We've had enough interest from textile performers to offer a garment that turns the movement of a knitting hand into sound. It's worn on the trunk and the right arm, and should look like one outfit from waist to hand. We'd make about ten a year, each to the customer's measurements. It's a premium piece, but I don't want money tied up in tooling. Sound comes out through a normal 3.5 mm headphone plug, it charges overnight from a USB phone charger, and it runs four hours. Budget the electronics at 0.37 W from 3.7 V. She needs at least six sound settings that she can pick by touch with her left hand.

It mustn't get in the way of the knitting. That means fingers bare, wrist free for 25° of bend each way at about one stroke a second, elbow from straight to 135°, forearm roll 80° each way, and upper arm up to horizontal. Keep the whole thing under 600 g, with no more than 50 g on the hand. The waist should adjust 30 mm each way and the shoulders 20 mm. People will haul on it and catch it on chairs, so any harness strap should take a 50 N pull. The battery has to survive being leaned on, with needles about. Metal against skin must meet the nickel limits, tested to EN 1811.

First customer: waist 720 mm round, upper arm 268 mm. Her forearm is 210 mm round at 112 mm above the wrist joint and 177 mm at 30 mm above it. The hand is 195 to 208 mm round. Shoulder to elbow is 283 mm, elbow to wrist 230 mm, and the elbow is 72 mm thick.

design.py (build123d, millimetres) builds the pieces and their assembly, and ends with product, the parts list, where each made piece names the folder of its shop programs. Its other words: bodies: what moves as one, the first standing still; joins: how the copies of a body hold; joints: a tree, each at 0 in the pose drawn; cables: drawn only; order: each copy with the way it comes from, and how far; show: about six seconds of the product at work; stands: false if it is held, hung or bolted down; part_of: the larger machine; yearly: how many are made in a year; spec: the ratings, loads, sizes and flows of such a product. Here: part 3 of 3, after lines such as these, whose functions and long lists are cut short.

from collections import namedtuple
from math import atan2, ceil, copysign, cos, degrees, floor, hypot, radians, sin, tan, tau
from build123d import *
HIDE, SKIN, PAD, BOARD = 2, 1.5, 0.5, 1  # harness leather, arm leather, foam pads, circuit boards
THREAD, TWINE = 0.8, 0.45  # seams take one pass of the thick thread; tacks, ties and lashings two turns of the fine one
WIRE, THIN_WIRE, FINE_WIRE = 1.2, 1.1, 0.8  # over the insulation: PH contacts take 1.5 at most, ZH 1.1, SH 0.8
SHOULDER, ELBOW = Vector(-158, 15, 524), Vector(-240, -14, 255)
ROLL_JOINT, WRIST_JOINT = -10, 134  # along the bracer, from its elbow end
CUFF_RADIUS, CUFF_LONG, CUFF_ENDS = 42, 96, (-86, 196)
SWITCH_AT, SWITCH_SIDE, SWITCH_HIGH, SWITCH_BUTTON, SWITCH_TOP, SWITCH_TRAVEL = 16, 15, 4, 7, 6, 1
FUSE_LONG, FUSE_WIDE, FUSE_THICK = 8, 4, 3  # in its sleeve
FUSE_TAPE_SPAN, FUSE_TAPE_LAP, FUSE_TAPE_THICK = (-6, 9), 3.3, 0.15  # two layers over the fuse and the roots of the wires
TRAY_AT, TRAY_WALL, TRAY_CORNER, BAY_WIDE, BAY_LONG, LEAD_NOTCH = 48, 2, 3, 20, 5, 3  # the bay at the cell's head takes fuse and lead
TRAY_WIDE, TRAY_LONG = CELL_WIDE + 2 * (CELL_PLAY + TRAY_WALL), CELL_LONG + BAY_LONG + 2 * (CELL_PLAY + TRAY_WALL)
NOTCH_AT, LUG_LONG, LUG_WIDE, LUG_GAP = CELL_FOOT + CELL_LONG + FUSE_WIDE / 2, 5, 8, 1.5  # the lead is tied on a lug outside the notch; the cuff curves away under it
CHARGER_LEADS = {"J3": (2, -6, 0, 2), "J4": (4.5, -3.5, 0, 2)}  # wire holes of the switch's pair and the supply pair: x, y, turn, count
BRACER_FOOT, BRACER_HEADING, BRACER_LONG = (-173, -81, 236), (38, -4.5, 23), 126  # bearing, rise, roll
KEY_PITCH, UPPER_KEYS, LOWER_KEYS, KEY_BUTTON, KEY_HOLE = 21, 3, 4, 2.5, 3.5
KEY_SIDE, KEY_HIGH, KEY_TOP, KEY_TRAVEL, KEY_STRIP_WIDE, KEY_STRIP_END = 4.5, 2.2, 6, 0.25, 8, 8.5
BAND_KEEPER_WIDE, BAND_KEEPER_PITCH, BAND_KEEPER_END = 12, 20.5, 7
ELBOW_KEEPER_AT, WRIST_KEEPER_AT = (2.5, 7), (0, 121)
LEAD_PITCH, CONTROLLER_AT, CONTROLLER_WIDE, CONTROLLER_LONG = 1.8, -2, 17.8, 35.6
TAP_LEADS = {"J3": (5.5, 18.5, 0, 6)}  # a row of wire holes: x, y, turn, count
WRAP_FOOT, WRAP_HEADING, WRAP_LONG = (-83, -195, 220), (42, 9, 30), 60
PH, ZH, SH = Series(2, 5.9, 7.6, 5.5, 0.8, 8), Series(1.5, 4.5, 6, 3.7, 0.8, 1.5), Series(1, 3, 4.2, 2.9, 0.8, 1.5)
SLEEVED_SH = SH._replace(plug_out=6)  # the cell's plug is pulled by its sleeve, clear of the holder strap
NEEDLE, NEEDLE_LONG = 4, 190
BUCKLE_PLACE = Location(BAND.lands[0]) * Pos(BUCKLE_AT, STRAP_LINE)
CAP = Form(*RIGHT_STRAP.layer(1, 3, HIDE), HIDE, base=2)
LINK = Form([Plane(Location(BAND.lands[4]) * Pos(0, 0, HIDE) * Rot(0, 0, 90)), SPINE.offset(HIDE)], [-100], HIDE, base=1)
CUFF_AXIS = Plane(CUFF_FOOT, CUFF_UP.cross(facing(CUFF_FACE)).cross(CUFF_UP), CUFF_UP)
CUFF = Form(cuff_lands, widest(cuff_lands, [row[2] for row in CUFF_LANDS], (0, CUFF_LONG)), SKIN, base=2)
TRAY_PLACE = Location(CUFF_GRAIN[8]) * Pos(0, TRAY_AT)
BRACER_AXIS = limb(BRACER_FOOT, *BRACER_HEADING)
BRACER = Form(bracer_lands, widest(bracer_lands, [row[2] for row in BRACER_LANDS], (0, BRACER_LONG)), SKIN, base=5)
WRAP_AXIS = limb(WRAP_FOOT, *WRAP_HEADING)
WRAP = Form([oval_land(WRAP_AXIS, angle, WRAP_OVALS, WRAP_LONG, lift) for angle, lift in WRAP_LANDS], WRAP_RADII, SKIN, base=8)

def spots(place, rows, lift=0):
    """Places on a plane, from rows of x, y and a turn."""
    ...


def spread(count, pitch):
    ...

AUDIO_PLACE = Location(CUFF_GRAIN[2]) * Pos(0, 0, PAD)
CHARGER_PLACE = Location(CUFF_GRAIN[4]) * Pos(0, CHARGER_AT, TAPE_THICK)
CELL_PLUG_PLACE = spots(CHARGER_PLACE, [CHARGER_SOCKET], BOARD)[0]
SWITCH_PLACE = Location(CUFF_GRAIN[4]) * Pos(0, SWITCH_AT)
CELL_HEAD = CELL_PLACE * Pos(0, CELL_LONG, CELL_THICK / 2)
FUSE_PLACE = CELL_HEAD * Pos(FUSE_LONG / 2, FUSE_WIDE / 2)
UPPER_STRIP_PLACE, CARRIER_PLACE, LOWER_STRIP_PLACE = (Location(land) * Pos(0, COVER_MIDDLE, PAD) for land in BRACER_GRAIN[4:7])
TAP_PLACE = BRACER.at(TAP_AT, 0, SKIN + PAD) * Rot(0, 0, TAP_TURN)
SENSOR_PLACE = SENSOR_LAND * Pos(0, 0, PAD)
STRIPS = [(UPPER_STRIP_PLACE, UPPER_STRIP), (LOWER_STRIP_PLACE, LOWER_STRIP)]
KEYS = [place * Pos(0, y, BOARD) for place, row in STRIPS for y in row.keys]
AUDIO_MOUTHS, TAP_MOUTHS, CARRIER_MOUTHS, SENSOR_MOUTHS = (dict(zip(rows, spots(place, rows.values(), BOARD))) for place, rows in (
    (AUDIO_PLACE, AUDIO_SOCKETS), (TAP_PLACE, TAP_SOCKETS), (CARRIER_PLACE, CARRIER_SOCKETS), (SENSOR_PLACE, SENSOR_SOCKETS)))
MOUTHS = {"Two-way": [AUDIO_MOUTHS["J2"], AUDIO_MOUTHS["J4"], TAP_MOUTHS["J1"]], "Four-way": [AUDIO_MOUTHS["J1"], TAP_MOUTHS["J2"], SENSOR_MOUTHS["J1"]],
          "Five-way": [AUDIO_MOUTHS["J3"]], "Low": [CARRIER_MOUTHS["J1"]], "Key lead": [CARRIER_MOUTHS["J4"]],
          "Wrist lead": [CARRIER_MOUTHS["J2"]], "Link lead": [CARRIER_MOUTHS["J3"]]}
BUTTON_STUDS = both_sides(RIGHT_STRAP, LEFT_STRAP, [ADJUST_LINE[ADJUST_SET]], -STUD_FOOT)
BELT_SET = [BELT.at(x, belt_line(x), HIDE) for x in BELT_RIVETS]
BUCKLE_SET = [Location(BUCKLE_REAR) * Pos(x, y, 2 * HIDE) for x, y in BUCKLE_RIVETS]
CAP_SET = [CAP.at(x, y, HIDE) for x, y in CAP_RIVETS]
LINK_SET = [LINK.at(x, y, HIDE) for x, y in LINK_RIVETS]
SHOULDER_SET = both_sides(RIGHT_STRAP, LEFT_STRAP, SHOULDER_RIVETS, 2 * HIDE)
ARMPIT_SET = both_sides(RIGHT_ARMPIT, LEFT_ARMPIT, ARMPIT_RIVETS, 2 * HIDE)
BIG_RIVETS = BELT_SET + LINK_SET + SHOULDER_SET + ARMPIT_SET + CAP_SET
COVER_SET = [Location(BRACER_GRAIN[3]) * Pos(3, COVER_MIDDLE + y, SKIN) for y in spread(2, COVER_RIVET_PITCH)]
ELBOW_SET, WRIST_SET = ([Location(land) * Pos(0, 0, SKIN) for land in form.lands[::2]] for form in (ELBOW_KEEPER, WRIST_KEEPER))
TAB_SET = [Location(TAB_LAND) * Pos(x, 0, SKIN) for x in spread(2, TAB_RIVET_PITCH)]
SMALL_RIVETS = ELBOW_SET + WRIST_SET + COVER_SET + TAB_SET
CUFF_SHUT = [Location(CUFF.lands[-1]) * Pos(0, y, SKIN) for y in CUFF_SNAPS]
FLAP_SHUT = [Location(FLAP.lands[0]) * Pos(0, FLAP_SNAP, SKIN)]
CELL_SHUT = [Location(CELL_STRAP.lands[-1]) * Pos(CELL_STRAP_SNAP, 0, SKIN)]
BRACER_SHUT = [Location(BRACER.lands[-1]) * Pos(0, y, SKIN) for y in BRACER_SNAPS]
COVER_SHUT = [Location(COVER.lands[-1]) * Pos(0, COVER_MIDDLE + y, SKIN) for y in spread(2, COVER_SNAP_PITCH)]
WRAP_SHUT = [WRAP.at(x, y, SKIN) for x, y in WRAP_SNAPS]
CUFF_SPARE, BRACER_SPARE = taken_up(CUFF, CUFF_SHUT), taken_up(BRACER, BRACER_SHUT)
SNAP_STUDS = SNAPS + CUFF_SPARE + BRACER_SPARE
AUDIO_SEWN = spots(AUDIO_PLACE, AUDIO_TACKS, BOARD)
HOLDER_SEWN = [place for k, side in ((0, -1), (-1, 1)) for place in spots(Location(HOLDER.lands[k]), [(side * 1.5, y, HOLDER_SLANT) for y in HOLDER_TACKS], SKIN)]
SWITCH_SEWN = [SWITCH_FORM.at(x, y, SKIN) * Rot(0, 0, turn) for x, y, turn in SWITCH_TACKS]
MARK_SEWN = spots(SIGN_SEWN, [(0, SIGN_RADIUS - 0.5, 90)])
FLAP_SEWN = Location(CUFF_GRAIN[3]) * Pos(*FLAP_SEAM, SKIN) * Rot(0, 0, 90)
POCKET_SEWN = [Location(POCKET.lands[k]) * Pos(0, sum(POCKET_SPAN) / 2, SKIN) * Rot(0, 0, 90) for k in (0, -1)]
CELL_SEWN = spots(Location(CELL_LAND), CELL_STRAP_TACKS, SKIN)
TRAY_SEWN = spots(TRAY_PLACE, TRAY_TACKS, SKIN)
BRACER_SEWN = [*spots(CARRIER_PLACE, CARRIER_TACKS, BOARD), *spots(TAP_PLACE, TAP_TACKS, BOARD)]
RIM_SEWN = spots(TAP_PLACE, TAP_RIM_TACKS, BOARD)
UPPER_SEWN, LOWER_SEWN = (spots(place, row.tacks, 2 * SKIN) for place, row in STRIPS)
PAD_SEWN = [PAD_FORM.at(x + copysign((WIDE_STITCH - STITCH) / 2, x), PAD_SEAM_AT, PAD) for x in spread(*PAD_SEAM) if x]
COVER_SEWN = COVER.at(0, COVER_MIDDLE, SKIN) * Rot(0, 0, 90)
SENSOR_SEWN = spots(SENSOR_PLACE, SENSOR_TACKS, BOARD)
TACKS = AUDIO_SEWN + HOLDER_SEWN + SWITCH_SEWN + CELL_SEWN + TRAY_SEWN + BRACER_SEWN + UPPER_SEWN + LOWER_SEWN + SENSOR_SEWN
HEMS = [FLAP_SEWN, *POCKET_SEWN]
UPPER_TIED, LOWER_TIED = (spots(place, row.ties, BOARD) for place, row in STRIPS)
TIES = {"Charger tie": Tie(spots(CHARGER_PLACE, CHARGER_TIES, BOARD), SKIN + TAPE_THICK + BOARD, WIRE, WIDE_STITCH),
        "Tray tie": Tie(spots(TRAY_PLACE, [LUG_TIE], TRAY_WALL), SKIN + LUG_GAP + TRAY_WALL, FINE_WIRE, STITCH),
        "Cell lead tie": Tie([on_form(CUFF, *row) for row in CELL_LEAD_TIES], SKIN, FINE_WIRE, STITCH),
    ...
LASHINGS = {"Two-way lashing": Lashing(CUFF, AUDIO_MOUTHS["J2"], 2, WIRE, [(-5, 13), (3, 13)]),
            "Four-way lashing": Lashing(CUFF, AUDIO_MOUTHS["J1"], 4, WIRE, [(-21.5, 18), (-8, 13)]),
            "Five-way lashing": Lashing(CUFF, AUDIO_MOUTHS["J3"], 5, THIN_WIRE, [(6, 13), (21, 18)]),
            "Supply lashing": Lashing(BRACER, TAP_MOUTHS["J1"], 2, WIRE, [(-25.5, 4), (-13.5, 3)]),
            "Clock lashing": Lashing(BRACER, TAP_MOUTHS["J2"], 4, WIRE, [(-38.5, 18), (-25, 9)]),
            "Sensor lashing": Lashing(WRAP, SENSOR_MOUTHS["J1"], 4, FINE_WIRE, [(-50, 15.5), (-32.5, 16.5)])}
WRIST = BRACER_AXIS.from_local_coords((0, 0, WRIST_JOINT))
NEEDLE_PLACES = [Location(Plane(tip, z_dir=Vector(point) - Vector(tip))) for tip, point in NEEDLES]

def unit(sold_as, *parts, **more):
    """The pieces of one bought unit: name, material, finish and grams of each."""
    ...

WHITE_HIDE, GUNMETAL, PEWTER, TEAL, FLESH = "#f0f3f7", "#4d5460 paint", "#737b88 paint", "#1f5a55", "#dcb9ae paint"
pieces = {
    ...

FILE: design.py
    **unit("jointed display form, size 36, with needles and knitting, standing in for the wearer",
           ("Wearer torso", "foam", "#16161f fabric", 1500), ("Wearer left arm", "foam", FLESH, 180), ("Wearer upper arm", "foam", FLESH, 100), ("Wearer elbow", "foam", FLESH, 30),
           ("Wearer forearm", "foam", FLESH, 30), ("Wearer wrist", "foam", FLESH, 5), ("Wearer hand", "foam", FLESH, 20), ("Wearer thumb", "foam", FLESH, 2),
           ("Knitting needle", "aluminium", "white paint", 6), ("Knitting", "fabric", "#e6e4d8 fabric", 6), prop=True),
}


# ---------------------------------------------------------------- order of assembly

def xyz(vector):
    return [round(v, 3) for v in vector]


def axis_of(place, name="z"):
    return getattr(Plane(place), name + "_dir")


def onto(place, *copies, side=1, axis="z", travel=25):
    """A step that brings copies in along an axis of this place."""
    return {"put": list(copies), "from": xyz(axis_of(place, axis) * side), "travel": travel}


def wrapped(copy, how="wound"):
    return {"put": [copy], "in_place": how}


def named(piece, places, some=None):
    """The names of a piece's copies at some of its places, or at all."""
    return [f"{piece}-{places.index(place) + 1}" for place in some or places]


def sewn(piece, places, some=None):
    return [wrapped(copy, "threaded") for copy in named(piece, places, some)]


def tied(name, some=None):
    return sewn(name, TIES[name].seats, some)


def lashed(form):
    return [wrapped(f"{name}-1", "tied") for name, lashing in LASHINGS.items() if lashing.form is form]


def riveted(some, cap=("Big rivet cap", BIG_RIVETS + BUCKLE_SET), stem=("Big rivet stem", BIG_RIVETS)):
    return [step for place in some for step in (onto(place, *named(*stem, [place]), side=-1, travel=12), onto(place, *named(*cap, [place]), travel=12))]


def small_riveted(some):
    return riveted(some, ("Small rivet cap", SMALL_RIVETS), ("Small rivet stem", SMALL_RIVETS))


def snap_part(part, place):
    return named("Snap " + part, SNAP_STUDS, [place])[0]


def studs(some):
    return [step for place in some for step in (onto(place, snap_part("post", place), side=-1, travel=12), onto(place, snap_part("stud", place), travel=12))]


def sockets(some):
    return [step for place in some for step in (onto(place, snap_part("cap", place), travel=12), onto(place, snap_part("socket", place), side=-1, travel=12))]


def closures(some):
    """Snaps in an overlap."""
    return [step for place in some for step in (onto(place, snap_part("socket", place), snap_part("stud", place), axis="x", travel=30),
                                                onto(place, snap_part("post", place), side=-1, travel=12), onto(place, snap_part("cap", place), travel=12))]


def spare_studs(some):
    """The second row, at the edge of an overlap."""
    return [step for place in some for step in (onto(place, snap_part("stud", place), axis="x", travel=15), onto(place, snap_part("post", place), side=-1, travel=12))]


def group(name, *steps):
    return {"group": name, "steps": list(steps)}


def first(*copies):
    return {"put": list(copies)}


def connector(part, mouth):
    return next(named(f"{kind} {part}", places, [mouth])[0] for kind, places in MOUTHS.items() if mouth in places)


def soldered(mouths):
    return [onto(mouth, connector("socket", mouth)) for mouth in mouths.values()]


def plugged_in(mouths):
    return [onto(mouth, connector("plug", mouth), side=-1, axis="y", travel=7) for mouth in mouths.values()]


def keys_on(rows):
    return [onto(KEYS[k], f"Key switch-{k + 1}", f"Key button-{k + 1}") for k in rows]


UPPER_ROW, LOWER_ROW = range(UPPER_KEYS), range(UPPER_KEYS, UPPER_KEYS + LOWER_KEYS)

harness = group(
    "harness", first("Waist band-1"), onto(BUCKLE_PLACE, "Buckle frame-1", "Buckle prong-1", travel=40), wrapped("Buckle strap-1"), wrapped("Belt keeper-1"),
    wrapped("Keeper stitch-1", "threaded"), *riveted(BUCKLE_SET, stem=("Long rivet stem", BUCKLE_SET)), wrapped("Belt strap-1", "threaded"), *riveted(BELT_SET),
    onto(LINK.place, "Back link-1"), *riveted(LINK_SET),
    onto(LINK.place, "Right underarm strap-1", "Left underarm strap-1", side=-1), *riveted(ARMPIT_SET),
    *riveted(BUTTON_STUDS, ("Button stud", BUTTON_STUDS), ("Stud screw", BUTTON_STUDS)),
    wrapped("Right shoulder strap-1", "opened"), wrapped("Left shoulder strap-1", "opened"), *riveted(SHOULDER_SET),
    onto(Location(CAP.lands[1]), "Shoulder cap-1", travel=120), *riveted(CAP_SET))
# Every board is soldered complete, with its module and its wires, before it is sewn on. No needle comes near the bare cell: it is laid into the sewn tray, and plugged in last.
# Ties and lashings are threaded while their holes lie open, and knotted once the lead is in place.
cuff = group(
    "cuff", first("Cuff-1"), *studs(FLAP_SHUT + CELL_SHUT), *closures(CUFF_SHUT), *spare_studs(CUFF_SPARE), onto(AUDIO_PLACE, "Audio pad-1"),
    group("audio board", first("Audio carrier-1"), *soldered(AUDIO_MOUTHS), onto(AUDIO_PLACE, "Audio adaptor-1", "Audio jack-1", "Codec-1", "Card slot-1")),
    onto(AUDIO_PLACE, "@audio board"), *sewn("Tack", TACKS, AUDIO_SEWN),
    group("flap", first("Audio flap-1"), *sockets(FLAP_SHUT)), onto(FLAP_SHUT[0], "@flap", travel=60), *sewn("Hem seam", HEMS, [FLAP_SEWN]),
    group("charger board", first("Charger-1"), onto(CHARGER_PLACE, "Charger USB-1", "Charger socket-1")),
    onto(CHARGER_PLACE, "Tape pad-1"), onto(CHARGER_PLACE, "@charger board"), onto(SWITCH_PLACE, "Power switch-1", "Power button-1"),
    *tied("Charger tie"), onto(CHARGER_PLACE, "Holder strap-1"), *sewn("Tack", TACKS, HOLDER_SEWN),
    group("switch patch", first("Switch cover-1"), wrapped("Sign stitch-1", "threaded"), *sewn("Short tack", MARK_SEWN)),
    onto(SWITCH_PLACE, "@switch patch"), *sewn("Tack", TACKS, SWITCH_SEWN), wrapped("Cross stitch-1", "threaded"),
    onto(Location(CUFF.lands[6]), "Lead pocket-1"), *sewn("Hem seam", HEMS, POCKET_SEWN),
    *plugged_in(AUDIO_MOUTHS), *lashed(CUFF),
    onto(TRAY_PLACE, "Cell tray-1"), *sewn("Tack", TACKS, TRAY_SEWN),
    group("fused cell", first("Cell-1", "Cell protection-1"), onto(FUSE_PLACE, "Cell fuse-1", axis="y"), onto(FUSE_PLACE, "Fuse tape-1", axis="y")),
    onto(TRAY_PLACE, "@fused cell"), *tied("Tray tie"), *tied("Cell lead tie"),
    group("cell strap", first("Cell strap-1"), *sockets(CELL_SHUT), onto(TRAY_PLACE, "Cell lid-1", side=-1), onto(TRAY_PLACE, "Cell cushion-1", side=-1)),
    onto(TRAY_PLACE, "@cell strap"), *sewn("Tack", TACKS, CELL_SEWN), onto(CELL_PLUG_PLACE, "Cell plug-1", side=-1, axis="y"))
bracer = group(
    "bracer", first("Bracer-1"), *closures(BRACER_SHUT), *spare_studs(BRACER_SPARE), onto(CARRIER_PLACE, "Bracer pad-1"), *sewn("Pad tack", PAD_SEWN),
    group("controller board", first("Controller carrier-1"), *soldered(CARRIER_MOUTHS), onto(CARRIER_PLACE, "Controller-1", "Controller chip-1", "Controller USB-1")),
    onto(CARRIER_PLACE, "@controller board"),
    group("connector board", first("Connector board-1"), *soldered(TAP_MOUTHS)), onto(TAP_PLACE, "@connector board"), *sewn("Tack", TACKS, BRACER_SEWN), *sewn("Rim tack", RIM_SEWN),
    *plugged_in(CARRIER_MOUTHS), *plugged_in(TAP_MOUTHS), *tied("Link lead tie"), *tied("Data lead tie"), *tied("Bracer tie"), *lashed(BRACER),
    onto(CARRIER_PLACE, "Elbow band-1", "Wrist band-1"), *small_riveted(ELBOW_SET + WRIST_SET),
    group("upper keys", first("Upper key strip-1"), *keys_on(UPPER_ROW), *tied("Key lead tie", UPPER_TIED), onto(UPPER_STRIP_PLACE, "Upper key spacer-1"), *sewn("Tack", TACKS, UPPER_SEWN)),
    group("lower keys", first("Lower key strip-1"), *keys_on(LOWER_ROW), *tied("Key lead tie", LOWER_TIED), onto(LOWER_STRIP_PLACE, "Lower key spacer-1"), *sewn("Tack", TACKS, LOWER_SEWN)),
    group("cover", first("Bracer cover-1"), onto(COVER_SEWN, "Cover lining-1", side=-1), wrapped("Cover seam-1", "threaded"),
          onto(UPPER_STRIP_PLACE, "@upper keys", side=-1, travel=10), onto(LOWER_STRIP_PLACE, "@lower keys", side=-1, travel=10)),
    onto(COVER_SEWN, "@cover", travel=50), *small_riveted(COVER_SET), *closures(COVER_SHUT))
hand_wrap = group(
    "hand wrap", first("Hand wrap-1"), *closures(WRAP_SHUT), onto(SENSOR_PLACE, "Sensor pad-1"),
    group("sensor board", first("Sensor carrier-1"), *soldered(SENSOR_MOUTHS), onto(SENSOR_PLACE, "Motion sensor-1")), onto(SENSOR_PLACE, "@sensor board"), *sewn("Tack", TACKS, SENSOR_SEWN),
    onto(SENSOR_PLACE, "Sensor tab-1"), *small_riveted(TAB_SET), *plugged_in(SENSOR_MOUTHS), *lashed(WRAP))
order = [
    harness, hand_wrap, cuff, bracer,
    first("@harness"), onto(Location(), "Wearer torso-1", side=-1, travel=650), onto(Location(), "Wearer left arm-1", axis="x", travel=150),
    onto(Location(), "Knitting-1", side=-1, travel=200), onto(NEEDLE_PLACES[1], "Knitting needle-2", side=-1, travel=NEEDLE_LONG),
    group("arm", first("@hand wrap"), onto(Location(WRAP_AXIS), "Wearer hand-1", travel=WRAP_LONG + 20), onto(Location(WRAP_AXIS) * Rot(0, 0, 25), "Wearer thumb-1", side=-1, axis="x", travel=40),
          onto(Location(BRACER_AXIS), "Wearer wrist-1", side=-1, travel=60), onto(Location(BRACER_AXIS), "@bracer", side=-1, travel=60),
          onto(Location(BRACER_AXIS), "Wearer forearm-1", side=-1, travel=BRACER_LONG + 30), onto(Location(BRACER_AXIS), "Wearer elbow-1", side=-1, travel=60),
          onto(Location(CUFF_AXIS), "@cuff", travel=60), onto(Location(CUFF_AXIS), "Wearer upper arm-1", travel=CUFF_LONG + 50)),
    onto(Location(), "@arm", side=-1, axis="x", travel=300), onto(NEEDLE_PLACES[0], "Knitting needle-1", travel=NEEDLE_LONG),
]


def copies_in(part):
    """The copies of a group, less the buttons, which move."""
    found = [copy for step in part["steps"] for copy in (copies_in(step) if "group" in step else step["put"])]
    return [copy for copy in found if not copy.startswith("@") and "button" not in copy]


# ---------------------------------------------------------------- joins and joints

BOARD_MOUTHS = {"Audio carrier-1": AUDIO_MOUTHS, "Controller carrier-1": CARRIER_MOUTHS, "Connector board-1": TAP_MOUTHS, "Sensor carrier-1": SENSOR_MOUTHS}
MODULE_PARTS = {"Audio adaptor-1": ("Audio jack-1", "Codec-1", "Card slot-1"), "Controller-1": ("Controller chip-1", "Controller USB-1"), "Charger-1": ("Charger USB-1", "Charger socket-1")}
# The fuse is soldered and taped to the cell, and lifts out with it and its plugged lead.
# The key spacers are glued to the cover's flesh side, while a sleeve on each button centres it in its hole. When the cover is shut, the strips lie on the pad, which takes the finger's push.
# The button studs stay screwed to the underarm straps. Charger and power switch are stuck on, and sewn in under their leathers.
# The sewing holes of the boards are deburred with a countersink, so that they spare the thread.
joins = [
    *[[connector("socket", mouth), board, "solder"] for board, mouths in BOARD_MOUTHS.items() for mouth in mouths.values()],
    *[[connector("plug", mouth), connector("socket", mouth), "press"] for mouths in BOARD_MOUTHS.values() for mouth in mouths.values()], ["Cell plug-1", "Charger socket-1", "press"],
    *[[f"Key switch-{k + 1}", board, "solder"] for board, rows in (("Upper key strip-1", UPPER_ROW), ("Lower key strip-1", LOWER_ROW)) for k in rows],
    *[[cap, stem, "crimp"] for cap, stem in zip(named("Big rivet cap", BIG_RIVETS + BUCKLE_SET), named("Big rivet stem", BIG_RIVETS) + named("Long rivet stem", BUCKLE_SET))],
    *[[f"Small rivet cap-{k + 1}", f"Small rivet stem-{k + 1}", "crimp"] for k in range(len(SMALL_RIVETS))],
    *[[part, module, "solder"] for module, parts in MODULE_PARTS.items() for part in parts], ["Cell fuse-1", "Cell protection-1", "solder"],
    ["Audio adaptor-1", "Audio carrier-1", "solder"], ["Controller-1", "Controller carrier-1", "solder"], ["Motion sensor-1", "Sensor carrier-1", "solder"],
    ["Tape pad-1", "Cuff-1", "glue"], ["Charger-1", "Tape pad-1", "glue"], ["Power switch-1", "Cuff-1", "glue"], ["Cell lid-1", "Cell strap-1", "glue"],
    ["Cell cushion-1", "Cell lid-1", "glue"], ["Fuse tape-1", "Cell protection-1", "glue"], ["Fuse tape-1", "Cell fuse-1", "glue"],
    ["Upper key spacer-1", "Bracer cover-1", "glue"], ["Lower key spacer-1", "Bracer cover-1", "glue"],
    *[[copy, "Cuff-1", "sew"] for copy in ("Audio flap-1", "Holder strap-1", "Switch cover-1", "Lead pocket-1", "Cell strap-1", "Audio pad-1")],
    ["Bracer pad-1", "Bracer-1", "sew"], ["Cover lining-1", "Bracer cover-1", "sew"], ["Sensor pad-1", "Hand wrap-1", "sew"],
]


def hosted(name, kind, on, moves, at, axis, span, **more):
    """A joint of the wearer's own, with the range that the garment is to leave free, measured from the pose in which she knits."""
    return {"name": name, "type": kind, "on": on, "moves": moves, "at": xyz(at), "axis": xyz(axis.normalized()), "range": span, "hosted": True, **more}


def button(name, on, place, travel):
    return {"name": name, "type": "slide", "on": on, "moves": name, "at": xyz(place.position), "axis": xyz(-axis_of(place)), "range": [0, travel]}


# Ranges of elbow and wrist once the arm is clear of the trunk: elbow 0 to 135 degrees, roll 80 and bend 60 each way, deviation 20 and 30.
# The elbow isn't free over all of its range yet: from about 95 degrees the cuff's front edge presses into the forearm, until the cuff is moved up and recut.
# She knits within 25 degrees of bend. Beyond 30 back and 45 forward, the soft edges of hand wrap and bracer meet, and fold.
ARM_OUT = {"shoulder.tilt": 20, "shoulder.lean": -35, "shoulder.turn": -40}
joints = [
    hosted("shoulder", "ball", "trunk", "upper arm", SHOULDER, SHOULDER - ELBOW, {"tilt": [0, 84], "lean": [-73, 0], "turn": [-80, 0]}),
    hosted("elbow", "hinge", "upper arm", "elbow", ELBOW, (ELBOW - SHOULDER).cross(WRIST - ELBOW), [-89, 46], after=ARM_OUT),
    hosted("forearm roll", "hinge", "elbow", "forearm", BRACER_AXIS.from_local_coords((0, 0, ROLL_JOINT)), BRACER_AXIS.z_dir, [-57, 103], after=ARM_OUT),
    hosted("wrist bend", "hinge", "forearm", "wrist", WRIST, -BRACER_AXIS.y_dir, [-60, 60], after=ARM_OUT),
    hosted("wrist deviation", "hinge", "wrist", "hand", WRIST, BRACER_AXIS.x_dir, [-42, 8], after=ARM_OUT),
    *[button(f"key {k + 1}", "forearm", place, KEY_TRAVEL) for k, place in enumerate(KEYS)], button("power button", "upper arm", SWITCH_PLACE, SWITCH_TRAVEL),
]

MAIN_AXES = ("shoulder.tilt", "shoulder.lean", "shoulder.turn", "elbow", "forearm roll", "wrist bend", "wrist deviation")
pose = lambda seconds, *angles: {"move": dict(zip(MAIN_AXES, angles)), "seconds": seconds}
STITCH_MOVES = [pose(0.35, 3, -2, -6, 4, 10, -22, -4), pose(0.35, 6, -3, -7, 3, -10, -8, 7), pose(0.35, 0, 0, 0, 0, 0, 0, 0)]
show = [{"move": {"key 2": KEY_TRAVEL}, "seconds": 0.2}, {"move": {"key 2": 0}, "seconds": 0.2}, *STITCH_MOVES, *STITCH_MOVES,
        pose(0.9, 18, -18, -34, 4, -42, -25, -14), pose(0.9, 20, -32, -50, -30, 42, 22, -22), pose(0.7, 8, -8, -18, 2, 0, -12, 0), pose(0.5, 0, 0, 0, 0, 0, 0, 0), *STITCH_MOVES]


# ---------------------------------------------------------------- leads: silicone-insulated stranded wire

WHITE_WIRE, RIBBON = "white plastic", ["#dfe5ee plastic"] * 4


def from_plug(body, mouth, series=PH, x=0):
    """Stops of a lead: body, place and the pitch of its wires there. These two lead straight out of a plug."""
    return [(body, mouth * Pos(x, series.setback - series.plug_out + y, series.high / 2), series.pitch) for y in (0.3, -2)]


def to_plug(*plug, **pin):
    return from_plug(*plug, **pin)[::-1]


def over(body, form, *rows):
    """Stops over a pattern: x, y and height above its flesh side."""
    return [(body, form.at(*row), 0) for row in rows]


def about(body, axis, *rows):
    """Stops round a limb: angle, radius and distance along it."""
    return [(body, Location(axis) * Rot(0, 0, angle) * Pos(radius, 0, z) * Rot(0, 90, 0), 0) for angle, radius, z in rows]


def above(body, place, *rows):
    return [(body, place * Pos(*row), 0) for row in rows]


def lead(d, finishes, *stops):
    """Wires side by side through these stops. They touch, but fan out along the x of a stop that has a pitch."""
    points = [place.position for _, place, _ in stops]
    spans = [Vector(), *[(b - a) / (b - a).length ** 2 for a, b in zip(points, points[1:])], Vector()]
    wires = [{"d": d, "finish": finish, "through": []} for finish in finishes]
    for (body, place, pitch), before, after in zip(stops, spans, spans[1:]):
        way, row = (before + after).normalized(), axis_of(place, "x")
        across = way.cross(axis_of(place)).normalized()
        if pitch:
            across = row * copysign(1, row.dot(across))
        for wire, offset in zip(wires, spread(len(wires), pitch or d)):
            wire["through"].append([body, xyz(place.position + across * offset), xyz(way)])
    return wires


def tied_down(body, name, k=0, way=1):
    """Two stops under a tie, along its y or against it."""
    tie = TIES[name]
    return above(body, tie.seats[k], *[(0, way * y, tie.wire / 2) for y in spread(2, 2 * TWINE)])


def banded(band, lift):
    """Rows for a ribbon that lies straight under a band."""
    return [(band[0], band[1] + y, SKIN + lift) for y in spread(3, BAND_KEEPER_WIDE / 2)]


def soldered_in(body, name, k, board, row):
    """The last stops of a lead: under its tie, and on to a row of holes."""
    tie, holes = TIES[name], spots(board, [row], BOARD + TIES[name].wire / 2)[0]
    way = copysign(1, Plane(tie.seats[k]).to_local_coords(holes.position).Y)
    return [*tied_down(body, name, k, way), (body, holes, LEAD_PITCH)]


def cell_lead(*stops):
    """Black and thermistor wire start at the cell's protection board, the red one at the fuse. They come out from under the tape, and leave the tray by its notch."""
    notch = [*above("upper arm", CELL_HEAD, (FUSE_TAPE_SPAN[0], FUSE_WIDE / 2, -0.4)), *above("upper arm", TRAY_PLACE, (1 - TRAY_WIDE / 2, NOTCH_AT, TRAY_WALL + 0.6))]
    wires = lead(FINE_WIRE, ["black rubber", WHITE_WIRE, "red plastic"], *notch, *tied_down("upper arm", "Tray tie"), *stops)
    for wire, start in zip(wires, spots(CELL_HEAD, [(-3, 0, 150), (-1, 0, 140), (0, FUSE_WIDE / 2 + FINE_WIRE, 180)])):
        wire["through"].insert(0, ["upper arm", xyz(start.position), xyz(axis_of(start, "x"))])
    return wires


def to_charger(k, side):
    """One wire of a pair, under its tie on the charger and on to its hole."""
    stops = soldered_in("upper arm", "Charger tie", k, CHARGER_PLACE, list(CHARGER_LEADS.values())[k])
    return [(body, place * Pos(side * (pitch or WIRE) / 2, 0), 0) for body, place, pitch in stops]


def to_keys(k):
    """The last stops of a key lead, at one of the strips' ties."""
    place, row = [(place, holes) for place, row in STRIPS for holes in row.holes][k]
    return soldered_in("forearm", "Key lead tie", k, place, row)


# Supply. Cell, 3.7 V, 100 mA at most. Its red wire starts at the fuse inside the tray, which trips at 0.5 A: no wire, plug or switch lies ahead of it, and each bears that current.
# Red, black and thermistor wire to the charger; black pair to the power switch and back; white pair to the audio carrier (J4), arching over the way of the charging plug;
# white and pink wire over the elbow to the connector board (J1); six wires to the controller carrier (J3).
# 3.3 V from the carrier's regulator, 600 mA at most: controller 40 mA; audio adaptor 25 mA by the lower ribbon (J1); motion sensor 6 mA by the wrist ribbon (J2).
# The charger takes 5 V from USB and gives the cell 200 mA, while its thermistor reads 0 to 45 C.
# Each elbow lead is at least 30 mm longer than its way round the limb at any end of the ranges, and the wrist lead 15 mm. Both ends of each are fast to the leather,
# and the spare length bows out, away from her side and her yarn
# Signals. Upper ribbon: three audio clocks and a ground. Lower ribbon: 3.3 V, audio data, ground, I2C. Clocks and data leave the controller through 100 ohms each.
# Wrist ribbon: 3.3 V, ground, I2C. Keys: one pair from an analogue input (J4) to the upper strip, in a slack loop round its end and along the cover's riveted edge, so that the cover opens fully; one on to the lower strip.
cables = [
    *cell_lead(*over("upper arm", CUFF, (131, 68.5, 8.5), (123, 76, 4)), *tied_down("upper arm", "Cell lead tie", 0),
               *over("upper arm", CUFF, (110, 76, 2), (106, 67, 2), (107, 58, 2), (102, 53, 2), (96.5, 58, 2), (97, 72, 2), (92, 82, 2)), *tied_down("upper arm", "Cell lead tie", 1),
               *about("upper arm", CUFF_AXIS, (68, 46, 93), (58, 49, 96), (48, 49.5, 95)), *to_plug("upper arm", CELL_PLUG_PLACE, SLEEVED_SH)),
    *lead(WIRE, [WHITE_WIRE], *from_plug("upper arm", AUDIO_MOUTHS["J4"], x=1), *about("upper arm", CUFF_AXIS, (-8, 52, 96), (7, 54, 102), (23, 54.5, 101), (38, 54, 96)),
          *above("upper arm", CHARGER_PLACE, (9.2, 21, 4.6), (9.1, 14, 2), (8.7, 8, 1.7)), *to_charger(1, 1)),
    *lead(WIRE, [WHITE_WIRE], *from_plug("upper arm", AUDIO_MOUTHS["J4"], x=-1), *about("upper arm", CUFF_AXIS, (-4, 52, 94), (10, 54, 97), (24, 54, 95)),
          *above("upper arm", CHARGER_PLACE, (0.8, 23, 8.4), (2.2, 19, 4.6), (1.9, 13, 2), (2, 7, 1.7)), *to_charger(1, -1)),
    *[wire for x in (-1, 1) for wire in lead(WIRE, ["black rubber"], *above("upper arm", SWITCH_PLACE, (x * WIRE / 2, SWITCH_SIDE / 2, 2), (x * WIRE / 2, 20, 2)),
                                             *above("upper arm", TIES["Charger tie"].seats[0], (x * WIRE / 2, -4, WIRE / 2)), *to_charger(0, x))],
    *lead(WIRE, RIBBON, *from_plug("upper arm", AUDIO_MOUTHS["J1"]), *about("upper arm", CUFF_AXIS, (-46, 55, -7), (-31, 71, -11), (-8, 92, -10), (13, 90, 1)),
          *about("elbow", BRACER_AXIS, (-27, 73, -29)), *about("forearm", BRACER_AXIS, (-40, 53, -20)), *to_plug("forearm", TAP_MOUTHS["J2"])),
    *lead(WIRE, [WHITE_WIRE], *from_plug("upper arm", AUDIO_MOUTHS["J2"], x=1), *about("upper arm", CUFF_AXIS, (-24, 50, -11), (-13, 69, -26)),
          *about("elbow", BRACER_AXIS, (8, 101, -51), (-1, 83, -27), (-10, 60, -26)), *about("forearm", BRACER_AXIS, (-25, 45, -21)), *to_plug("forearm", TAP_MOUTHS["J1"], x=1)),
    *lead(WIRE, ["#ecd9dd plastic"], *from_plug("upper arm", AUDIO_MOUTHS["J2"], x=-1), *about("upper arm", CUFF_AXIS, (-30, 51, -6), (-19, 63, -9), (-10, 80, -4), (-2, 94, 8), (10, 97, 17)),
          *about("elbow", BRACER_AXIS, (-26, 77, -25)), *about("forearm", BRACER_AXIS, (-31, 50, -22)), *to_plug("forearm", TAP_MOUTHS["J1"], x=-1)),
    *lead(THIN_WIRE, [*RIBBON, RIBBON[0]], *from_plug("upper arm", AUDIO_MOUTHS["J3"]), *about("upper arm", CUFF_AXIS, (-29, 63, -10), (-24, 81, -24), (-11, 96, -39)),
          *about("elbow", BRACER_AXIS, (13, 93, -45), (12, 70, -34), (10, 49, -24)), *over("forearm", BRACER, (2.5, -6, 2.8), *banded(ELBOW_KEEPER_AT, THIN_WIRE / 2), (2.5, 16, 2.55)),
          *tied_down("forearm", "Data lead tie"), *to_plug("forearm", CARRIER_MOUTHS["J1"], ZH)),

    *lead(FINE_WIRE, RIBBON, *from_plug("forearm", CARRIER_MOUTHS["J2"], SH), *over("forearm", BRACER, (-4, 106, 3.2)), *tied_down("forearm", "Bracer tie", 0),
          *over("forearm", BRACER, *banded(WRIST_KEEPER_AT, PAD + FINE_WIRE / 2)),
          *about("forearm", BRACER_AXIS, (-5, 32, 133), (-13, 44, 136)), *about("hand", WRAP_AXIS, (-30, 46, -8), (-53, 40, -6)), *to_plug("hand", SENSOR_MOUTHS["J1"])),
    *lead(FINE_WIRE, [WHITE_WIRE] * TAP_LEADS["J3"][3], *from_plug("forearm", CARRIER_MOUTHS["J3"], SH), *over("forearm", BRACER, (-13.5, 32, 4)),
          *soldered_in("forearm", "Link lead tie", 0, TAP_PLACE, TAP_LEADS["J3"])),
    *lead(FINE_WIRE, [WHITE_WIRE] * 2, from_plug("forearm", CARRIER_MOUTHS["J4"], SH)[0], *above("forearm", UPPER_STRIP_PLACE, (7, 22.3, 2.8), (6, 25.4, 2.5), (5.2, 30, 1.3)),
          *tied_down("forearm", "Bracer tie", 1), *above("forearm", UPPER_STRIP_PLACE, (-1.4, 36.5, 0.7), (-5, 32, 0.4), (-5.1, 12, 0.5), (-6, -1.5, 0.7), (-4.6, -4, 1.3)), *to_keys(0)),
    *lead(FINE_WIRE, [WHITE_WIRE] * 2, *to_keys(1)[::-1], *above("forearm", UPPER_STRIP_PLACE, (4.5, 4.1, 1.5), (6.2, 0.7, 1.8), (6.4, -13.5, 2.8)),
          *above("forearm", CARRIER_PLACE, (-7.8, -21.6, 5.2), (1, -24, 6.1)), *above("forearm", LOWER_STRIP_PLACE, (-4.6, -27.3, 1.4), (-0.8, -24, 1.4)), *to_keys(2)),
]

product = {
    "name": "Knitting garment", "yearly": 10, "part_of": "wearer", "stands": False, "pieces": pieces,
    "bodies": {"trunk": [], "upper arm": ["Wearer upper arm-1", *copies_in(cuff)], "elbow": ["Wearer elbow-1"],
               "forearm": ["Wearer forearm-1", *copies_in(bracer)], "wrist": ["Wearer wrist-1"], "hand": ["Wearer hand-1", "Wearer thumb-1", "Knitting needle-1", *copies_in(hand_wrap)],
               **{f"key {k + 1}": [f"Key button-{k + 1}"] for k in range(len(KEYS))}, "power button": ["Power button-1"]},
    "joins": joins, "joints": joints, "order": order, "cables": cables, "show": show,
    "spec": {"grams": 480, "volts": 3.7, "watts": 0.37, "run_hours": 4},
}
